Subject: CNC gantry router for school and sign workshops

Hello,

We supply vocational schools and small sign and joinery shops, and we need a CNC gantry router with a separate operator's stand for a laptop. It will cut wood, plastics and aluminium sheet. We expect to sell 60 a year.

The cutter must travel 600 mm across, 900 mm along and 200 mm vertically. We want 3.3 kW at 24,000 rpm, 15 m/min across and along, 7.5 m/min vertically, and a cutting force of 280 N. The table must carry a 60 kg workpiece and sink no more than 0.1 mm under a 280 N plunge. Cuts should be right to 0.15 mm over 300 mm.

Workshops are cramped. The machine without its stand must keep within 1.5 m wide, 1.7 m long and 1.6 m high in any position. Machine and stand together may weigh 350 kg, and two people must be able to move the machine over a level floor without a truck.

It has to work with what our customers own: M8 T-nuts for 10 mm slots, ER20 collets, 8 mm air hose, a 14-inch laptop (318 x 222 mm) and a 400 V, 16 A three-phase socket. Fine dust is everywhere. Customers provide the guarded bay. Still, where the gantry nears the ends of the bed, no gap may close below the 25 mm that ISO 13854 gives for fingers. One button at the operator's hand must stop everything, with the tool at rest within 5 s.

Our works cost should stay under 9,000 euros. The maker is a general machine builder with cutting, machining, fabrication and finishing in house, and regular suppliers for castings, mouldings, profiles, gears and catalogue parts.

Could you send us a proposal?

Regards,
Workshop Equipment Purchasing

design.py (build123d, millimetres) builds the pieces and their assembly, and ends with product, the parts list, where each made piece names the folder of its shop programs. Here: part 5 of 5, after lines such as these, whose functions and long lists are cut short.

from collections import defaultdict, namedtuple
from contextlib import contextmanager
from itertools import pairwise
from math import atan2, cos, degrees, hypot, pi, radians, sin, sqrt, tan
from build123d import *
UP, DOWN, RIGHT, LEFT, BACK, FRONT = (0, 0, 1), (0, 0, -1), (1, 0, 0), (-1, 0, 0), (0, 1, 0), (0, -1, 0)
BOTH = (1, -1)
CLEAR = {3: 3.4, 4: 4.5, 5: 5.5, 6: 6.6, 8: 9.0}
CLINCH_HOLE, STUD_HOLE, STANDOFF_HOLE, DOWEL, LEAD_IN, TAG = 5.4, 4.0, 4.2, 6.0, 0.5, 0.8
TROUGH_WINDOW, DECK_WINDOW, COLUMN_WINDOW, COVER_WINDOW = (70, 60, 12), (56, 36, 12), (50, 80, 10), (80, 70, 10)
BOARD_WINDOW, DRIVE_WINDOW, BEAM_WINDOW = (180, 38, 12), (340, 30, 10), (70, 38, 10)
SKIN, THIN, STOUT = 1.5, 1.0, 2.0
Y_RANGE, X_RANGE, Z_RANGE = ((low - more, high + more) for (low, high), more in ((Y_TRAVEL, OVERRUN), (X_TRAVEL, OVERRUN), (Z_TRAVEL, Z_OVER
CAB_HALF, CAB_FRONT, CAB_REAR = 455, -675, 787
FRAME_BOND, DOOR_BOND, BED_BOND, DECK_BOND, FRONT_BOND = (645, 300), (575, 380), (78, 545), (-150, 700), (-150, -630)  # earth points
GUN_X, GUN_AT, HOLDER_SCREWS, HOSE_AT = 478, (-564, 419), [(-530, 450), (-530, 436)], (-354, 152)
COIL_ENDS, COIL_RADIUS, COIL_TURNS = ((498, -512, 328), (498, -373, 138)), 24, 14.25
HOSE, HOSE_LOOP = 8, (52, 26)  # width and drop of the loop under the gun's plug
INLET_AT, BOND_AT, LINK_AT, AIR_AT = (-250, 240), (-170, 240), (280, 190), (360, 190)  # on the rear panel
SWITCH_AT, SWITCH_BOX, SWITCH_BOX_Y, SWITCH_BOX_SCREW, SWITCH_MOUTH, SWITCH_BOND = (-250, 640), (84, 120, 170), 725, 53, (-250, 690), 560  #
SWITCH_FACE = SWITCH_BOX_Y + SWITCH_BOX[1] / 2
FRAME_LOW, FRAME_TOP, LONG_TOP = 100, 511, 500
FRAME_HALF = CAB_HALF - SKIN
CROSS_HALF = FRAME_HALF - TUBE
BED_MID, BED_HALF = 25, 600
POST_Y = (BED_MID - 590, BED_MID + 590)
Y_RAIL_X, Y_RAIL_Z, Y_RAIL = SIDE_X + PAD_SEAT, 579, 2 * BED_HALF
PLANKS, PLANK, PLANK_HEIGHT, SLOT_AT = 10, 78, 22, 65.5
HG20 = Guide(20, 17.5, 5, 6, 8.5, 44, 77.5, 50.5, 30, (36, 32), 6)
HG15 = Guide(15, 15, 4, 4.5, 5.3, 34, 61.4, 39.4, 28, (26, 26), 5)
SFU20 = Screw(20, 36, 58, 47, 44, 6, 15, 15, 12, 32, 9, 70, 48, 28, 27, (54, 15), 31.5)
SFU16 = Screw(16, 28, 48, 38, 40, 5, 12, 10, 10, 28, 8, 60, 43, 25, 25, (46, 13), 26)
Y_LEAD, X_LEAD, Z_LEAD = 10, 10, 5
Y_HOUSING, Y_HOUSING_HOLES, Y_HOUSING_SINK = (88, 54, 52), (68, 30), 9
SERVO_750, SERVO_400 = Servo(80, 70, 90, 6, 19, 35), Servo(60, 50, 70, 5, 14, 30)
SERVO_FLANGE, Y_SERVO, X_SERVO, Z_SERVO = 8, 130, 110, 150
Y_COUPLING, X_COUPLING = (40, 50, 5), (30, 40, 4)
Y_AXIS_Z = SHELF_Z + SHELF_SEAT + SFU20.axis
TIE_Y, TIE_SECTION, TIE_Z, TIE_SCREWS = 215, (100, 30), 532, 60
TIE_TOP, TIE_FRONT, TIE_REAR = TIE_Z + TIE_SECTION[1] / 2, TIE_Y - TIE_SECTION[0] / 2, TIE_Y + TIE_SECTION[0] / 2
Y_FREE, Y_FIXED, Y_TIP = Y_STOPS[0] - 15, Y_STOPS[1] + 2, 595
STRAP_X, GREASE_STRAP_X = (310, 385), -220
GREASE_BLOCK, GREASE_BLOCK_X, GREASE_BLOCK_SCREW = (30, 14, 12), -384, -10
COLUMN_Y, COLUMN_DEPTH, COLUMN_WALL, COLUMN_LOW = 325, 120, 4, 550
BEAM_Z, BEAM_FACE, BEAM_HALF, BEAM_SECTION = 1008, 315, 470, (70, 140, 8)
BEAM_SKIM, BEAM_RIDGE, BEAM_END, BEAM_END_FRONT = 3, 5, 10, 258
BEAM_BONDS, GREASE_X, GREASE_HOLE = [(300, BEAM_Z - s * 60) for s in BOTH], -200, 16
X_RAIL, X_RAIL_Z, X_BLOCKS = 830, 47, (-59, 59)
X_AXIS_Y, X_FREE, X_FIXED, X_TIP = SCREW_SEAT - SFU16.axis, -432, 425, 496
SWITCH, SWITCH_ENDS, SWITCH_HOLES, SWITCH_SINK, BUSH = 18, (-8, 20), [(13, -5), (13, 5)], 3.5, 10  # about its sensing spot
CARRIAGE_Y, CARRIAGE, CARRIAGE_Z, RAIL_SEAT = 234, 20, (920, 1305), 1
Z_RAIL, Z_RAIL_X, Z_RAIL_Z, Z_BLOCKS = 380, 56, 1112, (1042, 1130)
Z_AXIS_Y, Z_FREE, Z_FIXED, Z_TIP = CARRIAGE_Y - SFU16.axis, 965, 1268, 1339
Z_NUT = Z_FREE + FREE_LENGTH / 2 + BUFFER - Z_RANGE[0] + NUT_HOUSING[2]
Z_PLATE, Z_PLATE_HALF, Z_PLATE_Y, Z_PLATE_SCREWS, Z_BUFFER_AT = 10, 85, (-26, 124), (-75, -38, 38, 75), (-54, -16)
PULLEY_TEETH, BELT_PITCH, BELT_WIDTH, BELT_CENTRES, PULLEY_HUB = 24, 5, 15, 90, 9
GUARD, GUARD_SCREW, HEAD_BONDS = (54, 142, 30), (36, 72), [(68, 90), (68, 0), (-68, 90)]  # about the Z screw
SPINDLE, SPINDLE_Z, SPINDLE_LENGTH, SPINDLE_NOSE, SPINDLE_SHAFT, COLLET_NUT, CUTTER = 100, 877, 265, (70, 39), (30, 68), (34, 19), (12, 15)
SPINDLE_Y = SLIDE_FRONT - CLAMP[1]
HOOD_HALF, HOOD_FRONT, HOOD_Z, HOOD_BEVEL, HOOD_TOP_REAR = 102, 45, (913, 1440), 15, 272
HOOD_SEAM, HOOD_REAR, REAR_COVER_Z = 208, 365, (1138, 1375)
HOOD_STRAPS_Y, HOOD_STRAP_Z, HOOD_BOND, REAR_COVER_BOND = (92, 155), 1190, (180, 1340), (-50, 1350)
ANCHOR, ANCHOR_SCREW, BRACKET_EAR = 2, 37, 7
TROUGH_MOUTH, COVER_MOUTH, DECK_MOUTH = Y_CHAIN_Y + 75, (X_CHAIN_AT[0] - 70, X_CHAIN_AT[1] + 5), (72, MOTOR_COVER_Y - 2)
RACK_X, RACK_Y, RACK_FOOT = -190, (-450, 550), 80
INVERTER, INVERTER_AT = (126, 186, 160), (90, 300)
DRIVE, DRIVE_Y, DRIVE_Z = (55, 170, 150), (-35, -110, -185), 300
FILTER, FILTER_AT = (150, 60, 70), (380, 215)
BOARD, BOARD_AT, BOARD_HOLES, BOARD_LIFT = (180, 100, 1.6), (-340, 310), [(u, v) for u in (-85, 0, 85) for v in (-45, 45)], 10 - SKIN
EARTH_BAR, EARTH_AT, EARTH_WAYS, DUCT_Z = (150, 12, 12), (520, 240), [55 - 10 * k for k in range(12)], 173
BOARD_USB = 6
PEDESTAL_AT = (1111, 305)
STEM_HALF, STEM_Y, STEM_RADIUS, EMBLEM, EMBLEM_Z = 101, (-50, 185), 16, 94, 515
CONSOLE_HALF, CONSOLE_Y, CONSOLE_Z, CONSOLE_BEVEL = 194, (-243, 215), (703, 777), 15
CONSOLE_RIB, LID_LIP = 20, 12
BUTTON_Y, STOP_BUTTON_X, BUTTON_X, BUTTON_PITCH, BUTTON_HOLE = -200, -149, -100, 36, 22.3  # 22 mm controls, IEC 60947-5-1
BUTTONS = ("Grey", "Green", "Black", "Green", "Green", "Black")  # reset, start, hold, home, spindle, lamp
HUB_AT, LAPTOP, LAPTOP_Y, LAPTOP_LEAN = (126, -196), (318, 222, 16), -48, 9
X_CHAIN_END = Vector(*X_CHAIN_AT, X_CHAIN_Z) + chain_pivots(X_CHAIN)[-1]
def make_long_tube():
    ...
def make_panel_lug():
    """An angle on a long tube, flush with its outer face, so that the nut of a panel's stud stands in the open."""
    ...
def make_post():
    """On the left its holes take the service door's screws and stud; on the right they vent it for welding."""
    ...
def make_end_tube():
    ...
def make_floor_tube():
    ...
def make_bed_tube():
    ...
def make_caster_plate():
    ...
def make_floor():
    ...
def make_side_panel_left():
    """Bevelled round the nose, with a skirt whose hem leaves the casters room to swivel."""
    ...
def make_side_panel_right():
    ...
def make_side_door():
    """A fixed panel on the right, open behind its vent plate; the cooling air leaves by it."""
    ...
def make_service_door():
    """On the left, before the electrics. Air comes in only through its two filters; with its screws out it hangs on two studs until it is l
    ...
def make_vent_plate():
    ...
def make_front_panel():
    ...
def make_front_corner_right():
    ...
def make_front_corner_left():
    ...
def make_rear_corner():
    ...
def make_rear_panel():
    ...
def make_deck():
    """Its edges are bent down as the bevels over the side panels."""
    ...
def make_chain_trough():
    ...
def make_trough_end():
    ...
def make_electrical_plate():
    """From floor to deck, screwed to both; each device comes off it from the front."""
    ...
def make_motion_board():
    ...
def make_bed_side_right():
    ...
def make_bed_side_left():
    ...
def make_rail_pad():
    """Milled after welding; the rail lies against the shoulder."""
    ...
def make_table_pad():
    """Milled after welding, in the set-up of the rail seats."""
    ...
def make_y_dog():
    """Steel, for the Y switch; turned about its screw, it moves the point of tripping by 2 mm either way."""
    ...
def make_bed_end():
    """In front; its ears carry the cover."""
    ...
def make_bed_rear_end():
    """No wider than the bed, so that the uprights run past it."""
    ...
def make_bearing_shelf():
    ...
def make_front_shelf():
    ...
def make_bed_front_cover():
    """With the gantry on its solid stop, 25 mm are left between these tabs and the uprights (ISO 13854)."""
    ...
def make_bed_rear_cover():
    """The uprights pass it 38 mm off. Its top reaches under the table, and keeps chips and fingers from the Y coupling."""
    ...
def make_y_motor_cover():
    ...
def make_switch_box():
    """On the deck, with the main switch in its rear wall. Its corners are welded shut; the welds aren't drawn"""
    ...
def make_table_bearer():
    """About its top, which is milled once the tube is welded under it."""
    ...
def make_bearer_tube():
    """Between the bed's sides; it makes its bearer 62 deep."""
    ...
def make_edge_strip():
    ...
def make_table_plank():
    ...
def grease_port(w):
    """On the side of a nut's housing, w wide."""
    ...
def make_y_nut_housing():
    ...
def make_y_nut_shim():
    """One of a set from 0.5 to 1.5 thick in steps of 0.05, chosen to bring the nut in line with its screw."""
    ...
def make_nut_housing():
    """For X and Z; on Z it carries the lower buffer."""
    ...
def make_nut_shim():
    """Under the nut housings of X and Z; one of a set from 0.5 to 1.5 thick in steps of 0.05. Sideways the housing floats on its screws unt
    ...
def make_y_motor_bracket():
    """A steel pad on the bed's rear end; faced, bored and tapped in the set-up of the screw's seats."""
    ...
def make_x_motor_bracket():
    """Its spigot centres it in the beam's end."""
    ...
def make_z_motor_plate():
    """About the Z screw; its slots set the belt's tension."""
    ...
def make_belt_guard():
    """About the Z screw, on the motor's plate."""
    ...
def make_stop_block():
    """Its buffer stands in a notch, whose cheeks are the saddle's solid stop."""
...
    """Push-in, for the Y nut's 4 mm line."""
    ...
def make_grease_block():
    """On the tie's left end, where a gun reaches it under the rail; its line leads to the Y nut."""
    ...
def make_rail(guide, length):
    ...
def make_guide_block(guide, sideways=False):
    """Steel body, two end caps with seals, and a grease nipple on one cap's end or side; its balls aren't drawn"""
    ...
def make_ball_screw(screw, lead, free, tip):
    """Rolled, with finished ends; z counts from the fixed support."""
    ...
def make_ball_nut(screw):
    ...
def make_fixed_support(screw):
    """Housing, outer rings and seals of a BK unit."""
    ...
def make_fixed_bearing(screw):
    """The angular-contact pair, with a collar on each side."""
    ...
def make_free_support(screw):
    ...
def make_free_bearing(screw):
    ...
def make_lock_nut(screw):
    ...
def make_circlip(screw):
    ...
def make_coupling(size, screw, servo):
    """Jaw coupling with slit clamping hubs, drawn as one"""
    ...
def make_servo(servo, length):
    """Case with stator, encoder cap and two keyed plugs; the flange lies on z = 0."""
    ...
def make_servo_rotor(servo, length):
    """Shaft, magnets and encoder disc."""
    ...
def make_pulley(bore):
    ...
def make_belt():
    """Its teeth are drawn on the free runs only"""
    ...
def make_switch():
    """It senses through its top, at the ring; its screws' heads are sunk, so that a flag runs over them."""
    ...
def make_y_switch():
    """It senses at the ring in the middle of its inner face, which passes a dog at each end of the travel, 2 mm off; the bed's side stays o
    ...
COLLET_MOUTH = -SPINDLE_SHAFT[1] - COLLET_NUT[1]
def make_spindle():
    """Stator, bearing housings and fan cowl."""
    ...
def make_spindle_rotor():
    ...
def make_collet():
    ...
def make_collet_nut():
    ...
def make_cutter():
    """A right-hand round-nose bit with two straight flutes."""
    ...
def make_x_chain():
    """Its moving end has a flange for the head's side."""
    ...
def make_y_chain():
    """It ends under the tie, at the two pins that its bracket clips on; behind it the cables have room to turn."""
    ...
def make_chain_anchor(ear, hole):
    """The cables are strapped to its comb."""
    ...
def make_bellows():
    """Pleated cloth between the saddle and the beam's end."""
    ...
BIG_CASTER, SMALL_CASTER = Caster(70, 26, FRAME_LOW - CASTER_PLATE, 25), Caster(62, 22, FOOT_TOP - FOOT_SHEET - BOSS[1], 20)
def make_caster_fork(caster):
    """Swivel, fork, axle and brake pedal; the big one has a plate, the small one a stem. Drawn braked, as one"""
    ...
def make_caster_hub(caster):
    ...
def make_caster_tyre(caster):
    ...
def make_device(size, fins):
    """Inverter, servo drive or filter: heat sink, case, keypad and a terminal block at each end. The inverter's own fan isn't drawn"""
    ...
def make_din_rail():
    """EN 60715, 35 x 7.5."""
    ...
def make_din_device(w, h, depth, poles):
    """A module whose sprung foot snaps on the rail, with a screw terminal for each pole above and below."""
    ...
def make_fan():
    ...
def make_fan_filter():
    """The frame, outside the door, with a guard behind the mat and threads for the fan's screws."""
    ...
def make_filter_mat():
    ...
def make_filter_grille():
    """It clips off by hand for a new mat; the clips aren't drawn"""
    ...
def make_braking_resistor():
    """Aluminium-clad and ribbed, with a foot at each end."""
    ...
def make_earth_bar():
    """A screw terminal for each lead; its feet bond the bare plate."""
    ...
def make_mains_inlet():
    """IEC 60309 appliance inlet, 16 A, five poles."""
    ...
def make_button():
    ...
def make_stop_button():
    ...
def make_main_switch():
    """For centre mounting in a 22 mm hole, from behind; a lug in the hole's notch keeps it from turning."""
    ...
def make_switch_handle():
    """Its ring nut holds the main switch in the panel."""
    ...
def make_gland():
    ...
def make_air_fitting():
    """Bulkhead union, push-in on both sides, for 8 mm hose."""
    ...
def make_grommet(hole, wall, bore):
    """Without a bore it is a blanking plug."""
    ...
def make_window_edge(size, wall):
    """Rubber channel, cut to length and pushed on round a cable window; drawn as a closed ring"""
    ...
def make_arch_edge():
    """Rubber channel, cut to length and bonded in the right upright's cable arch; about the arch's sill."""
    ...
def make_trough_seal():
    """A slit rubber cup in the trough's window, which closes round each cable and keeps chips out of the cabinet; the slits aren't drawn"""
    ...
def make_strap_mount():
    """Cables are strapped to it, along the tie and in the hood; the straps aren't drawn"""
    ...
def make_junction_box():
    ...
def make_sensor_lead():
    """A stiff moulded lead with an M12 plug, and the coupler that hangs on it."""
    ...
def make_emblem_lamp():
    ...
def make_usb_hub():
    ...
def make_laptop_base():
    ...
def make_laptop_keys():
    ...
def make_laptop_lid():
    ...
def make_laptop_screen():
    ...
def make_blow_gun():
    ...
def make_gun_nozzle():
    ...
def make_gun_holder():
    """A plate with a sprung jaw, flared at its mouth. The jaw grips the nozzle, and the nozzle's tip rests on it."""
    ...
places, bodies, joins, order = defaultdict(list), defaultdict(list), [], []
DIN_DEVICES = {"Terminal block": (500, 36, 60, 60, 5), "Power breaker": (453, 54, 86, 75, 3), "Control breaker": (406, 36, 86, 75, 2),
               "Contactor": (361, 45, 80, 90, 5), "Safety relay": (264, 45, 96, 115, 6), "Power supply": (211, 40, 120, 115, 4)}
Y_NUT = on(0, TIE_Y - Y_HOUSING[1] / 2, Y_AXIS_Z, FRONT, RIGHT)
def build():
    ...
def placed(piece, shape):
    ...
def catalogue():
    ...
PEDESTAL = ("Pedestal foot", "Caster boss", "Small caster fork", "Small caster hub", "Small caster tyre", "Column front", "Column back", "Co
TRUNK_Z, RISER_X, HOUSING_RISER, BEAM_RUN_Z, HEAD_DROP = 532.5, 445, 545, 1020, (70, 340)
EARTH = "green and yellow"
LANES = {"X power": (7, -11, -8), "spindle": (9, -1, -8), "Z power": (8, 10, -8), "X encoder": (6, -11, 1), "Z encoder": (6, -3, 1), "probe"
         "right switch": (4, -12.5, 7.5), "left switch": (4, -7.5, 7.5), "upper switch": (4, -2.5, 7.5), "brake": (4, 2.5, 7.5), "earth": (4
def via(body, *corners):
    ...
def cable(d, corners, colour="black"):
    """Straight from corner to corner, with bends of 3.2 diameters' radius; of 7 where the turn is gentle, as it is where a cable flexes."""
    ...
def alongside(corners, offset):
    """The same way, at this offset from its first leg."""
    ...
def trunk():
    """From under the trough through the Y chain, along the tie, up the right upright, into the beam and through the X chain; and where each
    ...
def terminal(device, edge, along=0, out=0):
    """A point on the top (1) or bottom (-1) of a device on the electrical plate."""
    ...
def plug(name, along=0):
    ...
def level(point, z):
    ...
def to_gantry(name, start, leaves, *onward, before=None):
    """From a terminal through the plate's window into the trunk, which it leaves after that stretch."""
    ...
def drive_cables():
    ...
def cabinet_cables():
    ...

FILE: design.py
def earth_leads():
    """The inlet's earth goes straight to the bar, and from there a lead of its own to each part; one runs through the chains to the beam, and on to the head and its covers."""
    ways = [Vector(RACK_X - EARTH_BAR[2] / 2, EARTH_AT[0] + EARTH_BAR[1] / 2, EARTH_AT[1] + z) for z in EARTH_WAYS]
    clear, face, block_pole = RACK_Y[1] + 20, FRAME_HALF - 1, terminal("Terminal block", -1, 12)
    (frame_y, frame_z), (door_y, door_z), (bed_x, bed_z), (mouth_x, mouth_y) = FRAME_BOND, DOOR_BOND, BED_BOND, DECK_MOUTH
    onward = [  # None: at the height of its terminal
        [(block_pole.X - 10, clear, 312), level(block_pole, 312), block_pole],
        [(DECK_BOND[0], DECK_BOND[1] - 10, None), (DECK_BOND[0], DECK_BOND[1] - 10, FRAME_TOP - 30), (DECK_BOND[0], DECK_BOND[1] - 5, FRAME_TOP - 1)],
        [(*SWITCH_MOUTH, None), (*SWITCH_MOUTH, SWITCH_BOND - 5), (SWITCH_AT[0], SWITCH_FACE - SKIN - 1, SWITCH_BOND - 5)],
        [(mouth_x - 6, mouth_y - 16, None), (mouth_x - 6, mouth_y - 16, bed_z - 10), (mouth_x - 4, BED_MID + BED_HALF + 22, bed_z - 10), (bed_x, BED_MID + BED_HALF + 1, bed_z - 5)],
        *[[(s * (CROSS_HALF - 90), door_y + 30, None), (s * (CROSS_HALF - 25), door_y, door_z - 10), (s * face, door_y, door_z - 5)] for s in BOTH],
        *[[(s * (CROSS_HALF - 15), frame_y + 5, None), (s * face, frame_y + 3, frame_z - 4)] for s in BOTH],
        [(BOND_AT[0] - 20, CAB_REAR - 40, None), (BOND_AT[0] - 5, CAB_REAR - SKIN - 1, BOND_AT[1])],
        [(INLET_AT[0] + 18, CAB_REAR - 70, INLET_AT[1]), (INLET_AT[0] + 18, CAB_REAR - 25, INLET_AT[1])],
        [(FRONT_BOND[0] + 15, clear, None), (FRONT_BOND[0] + 15, POST_Y[0] + 80, None), (FRONT_BOND[0], FRONT_BOND[1] + 10, 400), (FRONT_BOND[0], FRONT_BOND[1] + 5, FRAME_TOP - 1)],
    ]
    from_bar = lambda way, corners: via("frame", way, (way.X, clear, way.Z), *[(x, y, z or way.Z) for x, y, z in corners])
    beam_in, beam_out = (Vector(BEAM_HALF + BEAM_END + 1, *bond) for bond in BEAM_BONDS)
    head, to_hood, to_cover = (Vector(x, Z_AXIS_Y + y + 5, CARRIAGE_Z[1] + Z_PLATE + 1) for x, y in HEAD_BONDS)
    hood, cover = Vector(HOOD_HALF - SKIN - 1, HOOD_BOND[0] + 5, HOOD_BOND[1]), Vector(REAR_COVER_BOND[0] - 5, HOOD_REAR - SKIN - 1, REAR_COVER_BOND[1])
    corners, ends = trunk()
    lane = alongside(corners, Vector(*LANES["earth"][1:]))[ends["housing"] + 1:]
    return [
        *[cable(4, from_bar(way, corners), EARTH) for way, corners in zip(ways, onward)],
        to_gantry("earth", Vector(0, TROUGH_MOUTH), "housing", ("gantry", beam_in + (35, -5, -5)), ("gantry", beam_in + (0, -3, -4)), before=from_bar(ways[-1], [(0, clear, None)])),
        cable(4, via("gantry", beam_out + (0, 5, 0), beam_out + (30, 25, 0), lane[0][1] + (35, 0, 0)) + lane
              + via("carriage", (head.X, HEAD_DROP[1] + 12, X_CHAIN_END.Z), (head.X, HEAD_DROP[1] + 12, head.Z + 20), head + (0, 0, 20), head), EARTH),
        *[cable(4, via("carriage", tag, tag + (0, 0, 45), stud + slack, stud), EARTH) for tag, stud, slack in ((to_hood, hood, (-22, 0, 20)), (to_cover, cover, (0, -22, 15)))],
    ]


def pedestal_cables():
    """The link carries the stop circuit and its reset, the buttons, 24 V and USB; the laptop runs on its own charger, which isn't drawn"""
    (x, y), (link_x, link_z), lid = PEDESTAL_AT, LINK_AT, CONSOLE_Z[1]
    stem, under, start, relay = y + sum(STEM_Y) / 2, CONSOLE_Z[0] + 10, plug("panel"), terminal("Safety relay", -1)
    usb = Vector(start.X, BOARD_AT[0] - BOARD[0] / 2 + 2, BOARD_AT[1] + BOARD_USB)
    fork, joint = Vector(link_x, CAB_REAR - 90, link_z), Vector(x, stem, CONSOLE_Z[0] - 60)
    over = CONSOLE_Z[0] + CONSOLE_RIB + 6
    to_lid = lambda u, v, z: cable(4, via("frame", joint, level(joint, over), (x + u / 2, y + STEM_Y[0] - 25, over), (x + 0.8 * u, y + v + 50, under), (x + u, y + v, under), (x + u, y + v, z)))
    result = [
        cable(7, via("frame", start, level(start, DUCT_Z), (link_x, start.Y, DUCT_Z), (link_x, fork.Y - 100, link_z), fork)),
        cable(4, via("frame", usb, usb - (0, 14, 0), (usb.X, usb.Y - 14, DUCT_Z + 70), (usb.X, start.Y - 20, DUCT_Z + 40), (usb.X, start.Y - 20, DUCT_Z), (link_x + 10, start.Y - 20, DUCT_Z), (link_x + 10, fork.Y - 100, link_z), fork)),
        cable(5, via("frame", relay, level(relay, DUCT_Z - 20), (RACK_X - 40, RACK_Y[1] + 50, DUCT_Z - 20), (link_x - 10, RACK_Y[1] + 50, link_z), fork)),
        cable(10, via("frame", fork, (link_x, CAB_REAR + 75, link_z), (link_x + 30, CAB_REAR + 75, 5), (x, CAB_REAR + 75, 5), (x, stem, 5), joint)),
        cable(4, via("frame", joint, (x, stem, EMBLEM_Z), (x, y + STEM_Y[0] + 12, EMBLEM_Z))),
        to_lid(*HUB_AT, lid),
        cable(4, via("frame", *[(x + u, y + v, lid + 7) for u, v in ((HUB_AT[0] + 25, HUB_AT[1]), (178, HUB_AT[1]), (178, -125), (LAPTOP[0] / 2, -125))])),
    ]
    for u in (STOP_BUTTON_X, *(BUTTON_X + k * BUTTON_PITCH for k in range(len(BUTTONS)))):
        result.append(to_lid(u, BUTTON_Y, lid - 42))
    return result


def coiled_hose():
    """A heat-set polyurethane coil. It leaves the door's union along its first turn, and its last runs out into a loop under the gun's plug."""
    (top, low), r, (width, drop) = (Vector(end) for end in COIL_ENDS), COIL_RADIUS, HOSE_LOOP
    axis, inlet = Plane(low, x_dir=RIGHT, z_dir=top - low), Vector(GUN_X, GUN_AT[0] + 12, GUN_AT[1] - 129)
    rise, through = (top - low).length / (2 * pi * COIL_TURNS), [["frame", [CAB_HALF + 16, *HOSE_AT], list(RIGHT)]]
    for angle in range(0, round(360 * COIL_TURNS) + 1, 45):
        a = radians(angle)
        point = axis.from_local_coords((r * sin(a), r * cos(a), rise * a))
        way = (axis.x_dir * cos(a) - axis.y_dir * sin(a) + axis.z_dir * rise / r).normalized()
        through.append(["frame", [round(v, 1) for v in point], [round(v, 3) for v in way]])
    tail = cable(HOSE, via("frame", point, point + way * r, inlet + (width, 8, -drop), inlet - (0, 0, drop), inlet))
    return tail | {"through": through + tail["through"][1:]}


def hoses():
    """From the rear inlet to the door, and on in a coil to the blow gun; and the Y nut's grease line, along the tie."""
    port, line = (Y_NUT * grease_port(Y_HOUSING[0]) * Pos(0, 0, 14)).position, TIE_FRONT - 9
    nipple_block = Vector(GREASE_BLOCK_X + GREASE_BLOCK[0] / 2, TIE_FRONT - GREASE_BLOCK[2] / 2, TIE_Z)
    return [cable(HOSE, via("frame", (AIR_AT[0], CAB_REAR - 14, AIR_AT[1]), (AIR_AT[0], HOSE_AT[0], HOSE_AT[1]), (CAB_HALF - 14, *HOSE_AT)), "blue"),
            cable(4, via("gantry", port, port - (25, 0, 0), (port.X - 60, line, port.Z), (port.X - 110, line, TIE_Z), (GREASE_STRAP_X - 30, line, TIE_Z), nipple_block + (30, 0, 0), nipple_block), "white"),
            coiled_hose()]

# Rails; earth goes from the inlet to the bar, and from there by the terminal block into each drive's and motor's cable:
#   400 V 16 A, three phases and neutral: inlet, main switch, filter, terminal block.
#   400 V 16 A: power breaker and two contactors in series, for the inverter (9 A; the spindle, by cable "spindle"; the braking resistor) and, one phase each, the servo drives.
#       Y drive (14 A peak) to the Y servo and its encoder through the deck; X and Z drives (8.4 A peak) by "X power", "X encoder", "Z power" and "Z encoder".
#   24 V 5 A: control breaker and power supply, for the safety relay and both coils (0.5 A), both fans (0.25 A) and the motion board (1 A), with its five limit switches, probe and buttons.
#       Alarm chain: a contact of the safety relay, the alarm outputs of the three drives and the inverter's fault relay lie in series. The controller reads the chain, and the
#       drives' 24 V servo-on and the inverter's run input are fed through it, so that one trip stops all four motors whatever the controller does.
#       The Z brake (0.3 A, "brake") lifts only while the Z drive's own brake output is on and a second contact of the safety relay is shut.
#   5 V 0.4 A, isolated, on a ground that only the USB shares: the controller, and the line drivers for step and direction. Run, servo-on and the 0 to 10 V speed cross by optocouplers.
#   The stop button opens both channels of the safety relay, through the pedestal's link. At once the servos lose servo-on and brake dynamically, the Z brake falls, and a third
#       contact sets off the inverter's quick stop, which puts the spindle's 2 kJ into the resistor in 3 s; after 5 s the delayed contacts drop both contactors.
#       Power returns only when the grey button resets the relay, through the mirror contacts of both contactors.
def cables():
    return drive_cables() + cabinet_cables() + earth_leads() + pedestal_cables() + hoses()


if __name__ == "__main__":
    build()
    assembly = Compound(children=[
        *placed("Long tube", make_long_tube()),  # Long tube
        *placed("End tube", make_end_tube()),  # End tube
        *placed("Floor tube", make_floor_tube()),  # Floor tube
        *placed("Post", make_post()),  # Post
        *placed("Bed tube", make_bed_tube()),  # Bed tube
        *placed("Caster plate", make_caster_plate()),  # Caster plate
        *placed("Panel lug", make_panel_lug()),  # Panel lug
        *placed("Side panel right", make_side_panel_right()),  # Side panel right
        *placed("Side panel left", make_side_panel_left()),  # Side panel left
        *placed("Earth tag", make_ring(4.3, 10, TAG)),  # Earth tag
        *placed("Floor", make_floor()),  # Floor
        *placed("Front panel", make_front_panel()),  # Front panel
        *placed("Front corner right", make_front_corner_right()),  # Front corner right
        *placed("Front corner left", make_front_corner_left()),  # Front corner left
        *placed("Rear corner", make_rear_corner()),  # Rear corner
        *placed("Caster fork", make_caster_fork(BIG_CASTER)),  # Caster fork
        *placed("Caster hub", make_caster_hub(BIG_CASTER)),  # Caster hub
        *placed("Caster tyre", make_caster_tyre(BIG_CASTER)),  # Caster tyre
        *placed("Side door", make_side_door()),  # Side door
        *placed("Vent plate", make_vent_plate()),  # Vent plate
        *placed("Gun holder", make_gun_holder()),  # Gun holder
        *placed("Air fitting", make_air_fitting()),  # Air fitting
        *placed("Air fitting nut", make_nut(14, 17, 4)),  # Air fitting nut
        *placed("Electrical plate", make_electrical_plate()),  # Electrical plate
        *placed("Board window edge", make_window_edge(BOARD_WINDOW, SKIN)),  # Board window edge
        *placed("Drive window edge", make_window_edge(DRIVE_WINDOW, SKIN)),  # Drive window edge
        *placed("Motion board", make_motion_board()),  # Motion board
        *placed("Inverter", make_device(INVERTER, 9)),  # Inverter
        *placed("Mains filter", make_device(FILTER, 0)),  # Mains filter
        *placed("Braking resistor", make_braking_resistor()),  # Braking resistor
        *placed("Earth bar", make_earth_bar()),  # Earth bar
        *placed("Servo drive 750 W", make_device(DRIVE, 4)),  # Servo drive 750 W
        *placed("Servo drive 400 W", make_device(DRIVE, 4)),  # Servo drive 400 W
        *placed("DIN rail", make_din_rail()),  # DIN rail
        *placed("Terminal block", make_din_device(*DIN_DEVICES["Terminal block"][1:])),  # Terminal block
        *placed("Power breaker", make_din_device(*DIN_DEVICES["Power breaker"][1:])),  # Power breaker
        *placed("Control breaker", make_din_device(*DIN_DEVICES["Control breaker"][1:])),  # Control breaker
        *placed("Contactor", make_din_device(*DIN_DEVICES["Contactor"][1:])),  # Contactor
        *placed("Safety relay", make_din_device(*DIN_DEVICES["Safety relay"][1:])),  # Safety relay
        *placed("Power supply", make_din_device(*DIN_DEVICES["Power supply"][1:])),  # Power supply
        *placed("Deck", make_deck()),  # Deck
        *placed("Chain trough", make_chain_trough()),  # Chain trough
        *placed("Trough end", make_trough_end()),  # Trough end
        *placed("Trough seal", make_trough_seal()),  # Trough seal
        *placed("Deck window edge", make_window_edge(DECK_WINDOW, THIN)),  # Deck window edge
        *placed("Chain anchor", make_chain_anchor(ANCHOR, CLEAR[4])),  # Chain anchor
        *placed("Y chain", make_y_chain()),  # Y chain
        *placed("Chain bracket", make_chain_anchor(BRACKET_EAR, 4)),  # Chain bracket
        *placed("Bed side right", make_bed_side_right()),  # Bed side right
        *placed("Bed side left", make_bed_side_left()),  # Bed side left
        *placed("Bed end", make_bed_end()),  # Bed end
        *placed("Bed rear end", make_bed_rear_end()),  # Bed rear end
        *placed("Front shelf", make_front_shelf()),  # Front shelf
        *placed("Bearing shelf", make_bearing_shelf()),  # Bearing shelf
        *placed("Rail pad", make_rail_pad()),  # Rail pad
        *placed("Table pad", make_table_pad()),  # Table pad
        *placed("Y dog", make_y_dog()),  # Y dog
        *placed("Buffer", make_buffer()),  # Buffer
        *placed("Y rail", make_rail(HG20, Y_RAIL)),  # Y rail
        *placed("Y guide block", make_guide_block(HG20)),  # Y guide block
        *placed("Cross tie", make_cross_tie()),  # Cross tie
        *placed("Strap mount", make_strap_mount()),  # Strap mount
        *placed("Grease block", make_grease_block()),  # Grease block
        *placed("Grease union", make_grease_union()),  # Grease union
        *placed("Upright plate right", make_upright_plate_right()),  # Upright plate right
        *placed("Upright column", make_upright_column()),  # Upright column
        *placed("Upright cap", make_upright_cap()),  # Upright cap
        *placed("Y switch", make_y_switch()),  # Y switch
        *placed("Column window edge", make_window_edge(COLUMN_WINDOW, COLUMN_WALL)),  # Column window edge
        *placed("Arch edge", make_arch_edge()),  # Arch edge
        *placed("Upright plate left", make_upright_plate_left()),  # Upright plate left
        *placed("Y nut shim", make_y_nut_shim()),  # Y nut shim
        *placed("Y ball screw", make_ball_screw(SFU20, Y_LEAD, Y_FREE - Y_FIXED, Y_TIP - Y_FIXED)),  # Y ball screw
        *placed("Y ball nut", make_ball_nut(SFU20)),  # Y ball nut
        *placed("Y nut housing", make_y_nut_housing()),  # Y nut housing
        *placed("Fixed support 20", make_fixed_support(SFU20)),  # Fixed support 20
        *placed("Fixed bearing 20", make_fixed_bearing(SFU20)),  # Fixed bearing 20
        *placed("Lock nut 20", make_lock_nut(SFU20)),  # Lock nut 20
        *placed("Free support 20", make_free_support(SFU20)),  # Free support 20
        *placed("Free bearing 20", make_free_bearing(SFU20)),  # Free bearing 20
        *placed("Circlip 20", make_circlip(SFU20)),  # Circlip 20
        *placed("Y coupling", make_coupling(Y_COUPLING, SFU20, SERVO_750)),  # Y coupling
        *placed("Y motor bracket", make_y_motor_bracket()),  # Y motor bracket
        *placed("Y servo", make_servo(SERVO_750, Y_SERVO)),  # Y servo
        *placed("Y servo rotor", make_servo_rotor(SERVO_750, Y_SERVO)),  # Y servo rotor
        *placed("Beam", make_beam()),  # Beam
        *placed("Beam end", make_beam_end()),  # Beam end
        *placed("Beam window edge", make_window_edge(BEAM_WINDOW, BEAM_SECTION[2])),  # Beam window edge
        *placed("X rail", make_rail(HG20, X_RAIL)),  # X rail
        *placed("X guide block", make_guide_block(HG20, sideways=True)),  # X guide block
        *placed("X ball screw", make_ball_screw(SFU16, X_LEAD, X_FREE - X_FIXED, X_TIP - X_FIXED)),  # X ball screw
        *placed("X ball nut", make_ball_nut(SFU16)),  # X ball nut
        *placed("Nut housing", make_nut_housing()),  # Nut housing
        *placed("Nut shim", make_nut_shim()),  # Nut shim
        *placed("Nipple extension", make_nipple_extension()),  # Nipple extension
        *placed("Fixed support 16", make_fixed_support(SFU16)),  # Fixed support 16
        *placed("Fixed bearing 16", make_fixed_bearing(SFU16)),  # Fixed bearing 16
        *placed("Lock nut 16", make_lock_nut(SFU16)),  # Lock nut 16
        *placed("Free support 16", make_free_support(SFU16)),  # Free support 16
        *placed("Free bearing 16", make_free_bearing(SFU16)),  # Free bearing 16
        *placed("Circlip 16", make_circlip(SFU16)),  # Circlip 16
        *placed("X coupling", make_coupling(X_COUPLING, SFU16, SERVO_400)),  # X coupling
        *placed("X motor bracket", make_x_motor_bracket()),  # X motor bracket
        *placed("X servo", make_servo(SERVO_400, X_SERVO)),  # X servo
        *placed("X servo rotor", make_servo_rotor(SERVO_400, X_SERVO)),  # X servo rotor
        *placed("Stop block", make_stop_block()),  # Stop block
        *placed("Limit switch", make_switch()),  # Limit switch
        *placed("Beam grommet", make_grommet(BUSH, BEAM_SECTION[2] - BEAM_SKIM, 7)),  # Beam grommet
        *placed("Saddle", make_saddle()),  # Saddle
        *placed("Switch flag", make_switch_flag()),  # Switch flag
        *placed("Bellows", make_bellows()),  # Bellows
        *placed("Beam top cover", make_beam_top_cover()),  # Beam top cover
        *placed("Cover window edge", make_window_edge(COVER_WINDOW, SKIN)),  # Cover window edge
        *placed("Beam bottom cover", make_beam_bottom_cover()),  # Beam bottom cover
        *placed("Blanking plug", make_grommet(GREASE_HOLE, SKIN, 0)),  # Blanking plug
        *placed("Carriage plate", make_carriage_plate()),  # Carriage plate
        *placed("Z rail", make_rail(HG15, Z_RAIL)),  # Z rail
        *placed("Z guide block", make_guide_block(HG15)),  # Z guide block
        *placed("Z ball screw", make_ball_screw(SFU16, Z_LEAD, Z_FREE - Z_FIXED, Z_TIP - Z_FIXED)),  # Z ball screw
        *placed("Z ball nut", make_ball_nut(SFU16)),  # Z ball nut
        *placed("Z slide", make_z_slide()),  # Z slide
        *placed("Spindle clamp", make_spindle_clamp()),  # Spindle clamp
        *placed("Spindle", make_spindle()),  # Spindle
        *placed("Spindle rotor", make_spindle_rotor()),  # Spindle rotor
        *placed("Clamp cap", make_clamp_cap()),  # Clamp cap
        *placed("Collet", make_collet()),  # Collet
        *placed("Collet nut", make_collet_nut()),  # Collet nut
        *placed("Cutter", make_cutter()),  # Cutter
        *placed("Z motor plate", make_z_motor_plate()),  # Z motor plate
        *placed("Z servo", make_servo(SERVO_400, Z_SERVO)),  # Z servo
        *placed("Z servo rotor", make_servo_rotor(SERVO_400, Z_SERVO)),  # Z servo rotor
        *placed("Screw pulley", make_pulley(SFU16.seat)),  # Screw pulley
        *placed("Motor pulley", make_pulley(SERVO_400.shaft)),  # Motor pulley
        *placed("Belt", make_belt()),  # Belt
        *placed("Belt guard", make_belt_guard()),  # Belt guard
        *placed("Hood front", make_hood_front()),  # Hood front
        *placed("Hood corner", make_hood_corner()),  # Hood corner
        *placed("Hood side right", make_hood_side_right()),  # Hood side right
        *placed("Hood side left", make_hood_side_left()),  # Hood side left
        *placed("Head rear cover", make_head_rear_cover()),  # Head rear cover
        *placed("Grommet", make_grommet(12, SKIN, 6.2)),  # Grommet
        *placed("Junction box", make_junction_box()),  # Junction box
        *placed("X chain", make_x_chain()),  # X chain
        *placed("Sensor lead", make_sensor_lead()),  # Sensor lead
        *placed("Upright cover right", make_upright_cover_right()),  # Upright cover right
        *placed("Housing cheek", make_housing_cheek()),  # Housing cheek
        *placed("Housing cover", make_housing_cover()),  # Housing cover
        *placed("Upright cover left", make_upright_cover_left()),  # Upright cover left
        *placed("Table bearer", make_table_bearer()),  # Table bearer
        *placed("Bearer tube", make_bearer_tube()),  # Bearer tube
        *placed("Edge strip", make_edge_strip()),  # Edge strip
        *placed("Table plank", make_table_plank()),  # Table plank
        *placed("Hex spacer", make_hex_spacer()),  # Hex spacer
        *placed("Bed rear cover", make_bed_rear_cover()),  # Bed rear cover
        *placed("Bed front cover", make_bed_front_cover()),  # Bed front cover
        *placed("Y motor cover", make_y_motor_cover()),  # Y motor cover
        *placed("Rear panel", make_rear_panel()),  # Rear panel
        *placed("Mains inlet", make_mains_inlet()),  # Mains inlet
        *placed("Switch box", make_switch_box()),  # Switch box
        *placed("Main switch", make_main_switch()),  # Main switch
        *placed("Switch handle", make_switch_handle()),  # Switch handle
        *placed("Gland", make_gland()),  # Gland
        *placed("Gland nut", make_nut(20, 26, 5)),  # Gland nut
        *placed("Service door", make_service_door()),  # Service door
        *placed("Hanging stud", make_hanging_stud()),  # Hanging stud
        *placed("Door handle", make_door_handle()),  # Door handle
        *placed("Fan filter", make_fan_filter()),  # Fan filter
        *placed("Filter mat", make_filter_mat()),  # Filter mat
        *placed("Filter grille", make_filter_grille()),  # Filter grille
        *placed("Fan", make_fan()),  # Fan
        *placed("Blow gun", make_blow_gun()),  # Blow gun
        *placed("Gun nozzle", make_gun_nozzle()),  # Gun nozzle
        *placed("Pedestal foot", make_pedestal_foot()),  # Pedestal foot
        *placed("Caster boss", make_caster_boss()),  # Caster boss
        *placed("Column front", make_column_front()),  # Column front
        *placed("Column back", make_column_back()),  # Column back
        *placed("Console body", make_console_body()),  # Console body
        *placed("Console rib", make_console_rib()),  # Console rib
        *placed("Small caster fork", make_caster_fork(SMALL_CASTER)),  # Small caster fork
        *placed("Small caster hub", make_caster_hub(SMALL_CASTER)),  # Small caster hub
        *placed("Small caster tyre", make_caster_tyre(SMALL_CASTER)),  # Small caster tyre
        *placed("Emblem disc", make_emblem_disc()),  # Emblem disc
        *placed("Emblem lamp", make_emblem_lamp()),  # Emblem lamp
        *placed("Console lid", make_console_lid()),  # Console lid
        *placed("Stop button", make_stop_button()),  # Stop button
        *placed("Button nut", make_ring(22, 29, 5)),  # Button nut
        *placed("Grey button", make_button()),  # Grey button
        *placed("Green button", make_button()),  # Green button
        *placed("Black button", make_button()),  # Black button
        *placed("USB hub", make_usb_hub()),  # USB hub
        *placed("Console fascia", make_console_fascia()),  # Console fascia
        *placed("Laptop base", make_laptop_base()),  # Laptop base
        *placed("Laptop keys", make_laptop_keys()),  # Laptop keys
        *placed("Laptop lid", make_laptop_lid()),  # Laptop lid
        *placed("Laptop screen", make_laptop_screen()),  # Laptop screen
        *placed("Button screw M3x6", make_button_screw(3, 6)),  # Button screw M3x6
        *placed("Button screw M4x6", make_button_screw(4, 6)),  # Button screw M4x6
        *placed("Button screw M4x8", make_button_screw(4, 8)),  # Button screw M4x8
        *placed("Button screw M4x10", make_button_screw(4, 10)),  # Button screw M4x10
        *placed("Button screw M4x12", make_button_screw(4, 12)),  # Button screw M4x12
        *placed("Button screw M5x8", make_button_screw(5, 8)),  # Button screw M5x8
        *placed("Button screw M6x20", make_button_screw(6, 20)),  # Button screw M6x20
        *placed("Bright screw M4x8", make_button_screw(4, 8)),  # Bright screw M4x8
        *placed("Cap screw M3x20", make_cap_screw(3, 20)),  # Cap screw M3x20
        *placed("Cap screw M4x10", make_cap_screw(4, 10)),  # Cap screw M4x10
        *placed("Cap screw M4x12", make_cap_screw(4, 12)),  # Cap screw M4x12
        *placed("Cap screw M4x20", make_cap_screw(4, 20)),  # Cap screw M4x20
        *placed("Cap screw M4x25", make_cap_screw(4, 25)),  # Cap screw M4x25
        *placed("Cap screw M4x35", make_cap_screw(4, 35)),  # Cap screw M4x35
        *placed("Cap screw M5x10", make_cap_screw(5, 10)),  # Cap screw M5x10
        *placed("Cap screw M5x12", make_cap_screw(5, 12)),  # Cap screw M5x12
        *placed("Cap screw M5x16", make_cap_screw(5, 16)),  # Cap screw M5x16
        *placed("Cap screw M5x20", make_cap_screw(5, 20)),  # Cap screw M5x20
        *placed("Cap screw M5x40", make_cap_screw(5, 40)),  # Cap screw M5x40
        *placed("Cap screw M5x50", make_cap_screw(5, 50)),  # Cap screw M5x50
        *placed("Cap screw M6x10", make_cap_screw(6, 10)),  # Cap screw M6x10
        *placed("Cap screw M6x16", make_cap_screw(6, 16)),  # Cap screw M6x16
        *placed("Cap screw M6x20", make_cap_screw(6, 20)),  # Cap screw M6x20
        *placed("Cap screw M6x35", make_cap_screw(6, 35)),  # Cap screw M6x35
        *placed("Cap screw M6x45", make_cap_screw(6, 45)),  # Cap screw M6x45
        *placed("Cap screw M8x20", make_cap_screw(8, 20)),  # Cap screw M8x20
        *placed("Cap screw M8x25", make_cap_screw(8, 25)),  # Cap screw M8x25
        *placed("Cap screw M8x35", make_cap_screw(8, 35)),  # Cap screw M8x35
        *placed("Cap screw M8x50", make_cap_screw(8, 50)),  # Cap screw M8x50
        *placed("Cap screw M8x60", make_cap_screw(8, 60)),  # Cap screw M8x60
        *placed("Clinch nut M4", make_clinch_nut()),  # Clinch nut M4
        *placed("Corner stud M4x8", make_pin(4, 0, 8)),  # Corner stud M4x8
        *placed("Front stud M4x8", make_pin(4, 0, 8)),  # Front stud M4x8
        *placed("Nut M4", make_nut(4, 7, 3.2)),  # Nut M4
        *placed("Rivet nut M4", make_rivet_nut(4)),  # Rivet nut M4
        *placed("Rivet nut M6", make_rivet_nut(6)),  # Rivet nut M6
        *placed("Rivet nut M8", make_rivet_nut(8)),  # Rivet nut M8
        *placed("Set screw M4x8", make_pin(4, -8, 0)),  # Set screw M4x8
        *placed("Spring pin 6x12", make_ring(3.6, DOWEL, 12)),  # Spring pin 6x12
        *placed("Spring pin 6x20", make_ring(3.6, DOWEL, 20)),  # Spring pin 6x20
        *placed("Standoff M3x10", make_ring(3, STANDOFF_HOLE, 10)),  # Standoff M3x10
        *placed("Stud M4x8", make_pin(4, 0, 8)),  # Stud M4x8
    ])

    def slide(name, fixed, moving, at, axis, travel):
        return {"name": name, "type": "slide", "on": fixed, "moves": moving, "at": at, "axis": list(axis), "range": list(travel)}

    def shaft(name, fixed, at, axis):
        return {"name": name, "type": "hinge", "on": fixed, "moves": name, "at": at, "axis": list(axis)}

    product = {
        "name": "CNC gantry router",
        "yearly": 60,
        "pieces": catalogue(),
        "bodies": dict(bodies),
        "joins": joins,
        "joints": [
            slide("Y", "frame", "gantry", [0, TIE_Y, Y_RAIL_Z], BACK, Y_RANGE),
            slide("X", "gantry", "carriage", [0, BEAM_FACE, BEAM_Z], RIGHT, X_RANGE),
            slide("Z", "carriage", "slide", [0, CARRIAGE_Y, Z_NUT], UP, Z_RANGE),
            shaft("spindle", "slide", [0, SPINDLE_Y, SPINDLE_Z], DOWN),
            shaft("Y screw", "frame", [0, Y_FIXED, Y_AXIS_Z], FRONT),
            shaft("X screw", "gantry", [X_FIXED, X_AXIS_Y, BEAM_Z], LEFT),
            shaft("Z screw", "carriage", [0, Z_AXIS_Y, Z_FIXED], DOWN),
            shaft("Z motor", "carriage", [0, Z_AXIS_Y + BELT_CENTRES, CARRIAGE_Z[1]], DOWN),
        ],
        "couples": [
            *[{"follows": f"{axis} screw", "drive": axis, "ratio": 360 / lead, "between": [f"{axis} ball screw-1", f"{axis} ball nut-1"], "unit": True}
              for axis, lead in (("Y", Y_LEAD), ("X", X_LEAD), ("Z", Z_LEAD))],
            {"follows": "Z motor", "drive": "Z screw", "between": ["Motor pulley-1", "Screw pulley-1"], "belt": "Belt-1"},
        ],
        "stops": [
            {"joint": "Y", "at": Y_RANGE[1], "between": ["Buffer-2", "Bearing shelf-1"]},
            {"joint": "Y", "at": Y_RANGE[0], "between": ["Buffer-5", "Front shelf-1"]},
            {"joint": "X", "at": X_RANGE[1], "between": ["Saddle-1", "Buffer-7"]},
            {"joint": "X", "at": X_RANGE[0], "between": ["Saddle-1", "Buffer-8"]},
            {"joint": "Z", "at": Z_RANGE[0], "between": ["Buffer-9", "Free support 16-2"]},
            {"joint": "Z", "at": Z_RANGE[1], "between": ["Z slide-1", "Buffer-10"]},
        ],
        "slings": [["Y chain-1", "frame", "gantry"], ["X chain-1", "gantry", "carriage"], ["Bellows-1", "gantry", "carriage"], ["Bellows-2", "gantry", "carriage"]],
        # Thrust is the motor's torque through the screw's lead, at 90 % efficiency. The spindle gives its 3.3 kW at 24000 rpm, and half as much again for a minute
        "drives": [
            {"joint": "Y", "by": ["Y servo-1", "Y servo rotor-1"], "rated": 1350, "peak": 4000, "speed": 250},
            {"joint": "X", "by": ["X servo-1", "X servo rotor-1"], "rated": 715, "peak": 2100, "speed": 250},
            {"joint": "Z", "by": ["Z servo-1", "Z servo rotor-1"], "rated": 1400, "peak": 4200, "speed": 125, "brake": True},
            {"joint": "spindle", "by": ["Spindle-1", "Spindle rotor-1"], "rated": 1.31, "peak": 1.95, "speed": 144000},
        ],
        "tools": [{"on": "Cutter-1", "at": [0, SPINDLE_Y, SPINDLE_Z + COLLET_MOUTH - CUTTER[1]], "payload_kg": 0.5}],
        "carries": [{"on": [f"Table plank-{k + 1}" for k in range(PLANKS)], "newtons": 600}],
        "beside": [f"{piece}-{k + 1}" for piece in PEDESTAL for k in range(len(places[piece]))],
        "cables": cables(),
        "order": order,
        "show": [
            {"move": {"X": -220, "Y": -520, "Z": 60}, "seconds": 1.4},
            {"move": {"Z": -74, "spindle": 1440}, "seconds": 0.7},
            {"move": {"X": 220, "spindle": 3600}, "seconds": 1.1, "steady": True},
            {"move": {"Y": -140, "spindle": 5400}, "seconds": 0.9, "steady": True},
            {"move": {"X": -220, "spindle": 7560}, "seconds": 1.1, "steady": True},
            {"move": {"Z": 110, "spindle": 8640}, "seconds": 0.6},
            {"move": {"X": 0, "Y": 0, "Z": 0}, "seconds": 0.9},
        ],
        "spec": {"grams": 316000, "volts": 400, "watts": 5850, "loads": [{"on": "Cutter-1", "newtons": 280, "way": [1, 0, 0]}]},
    }
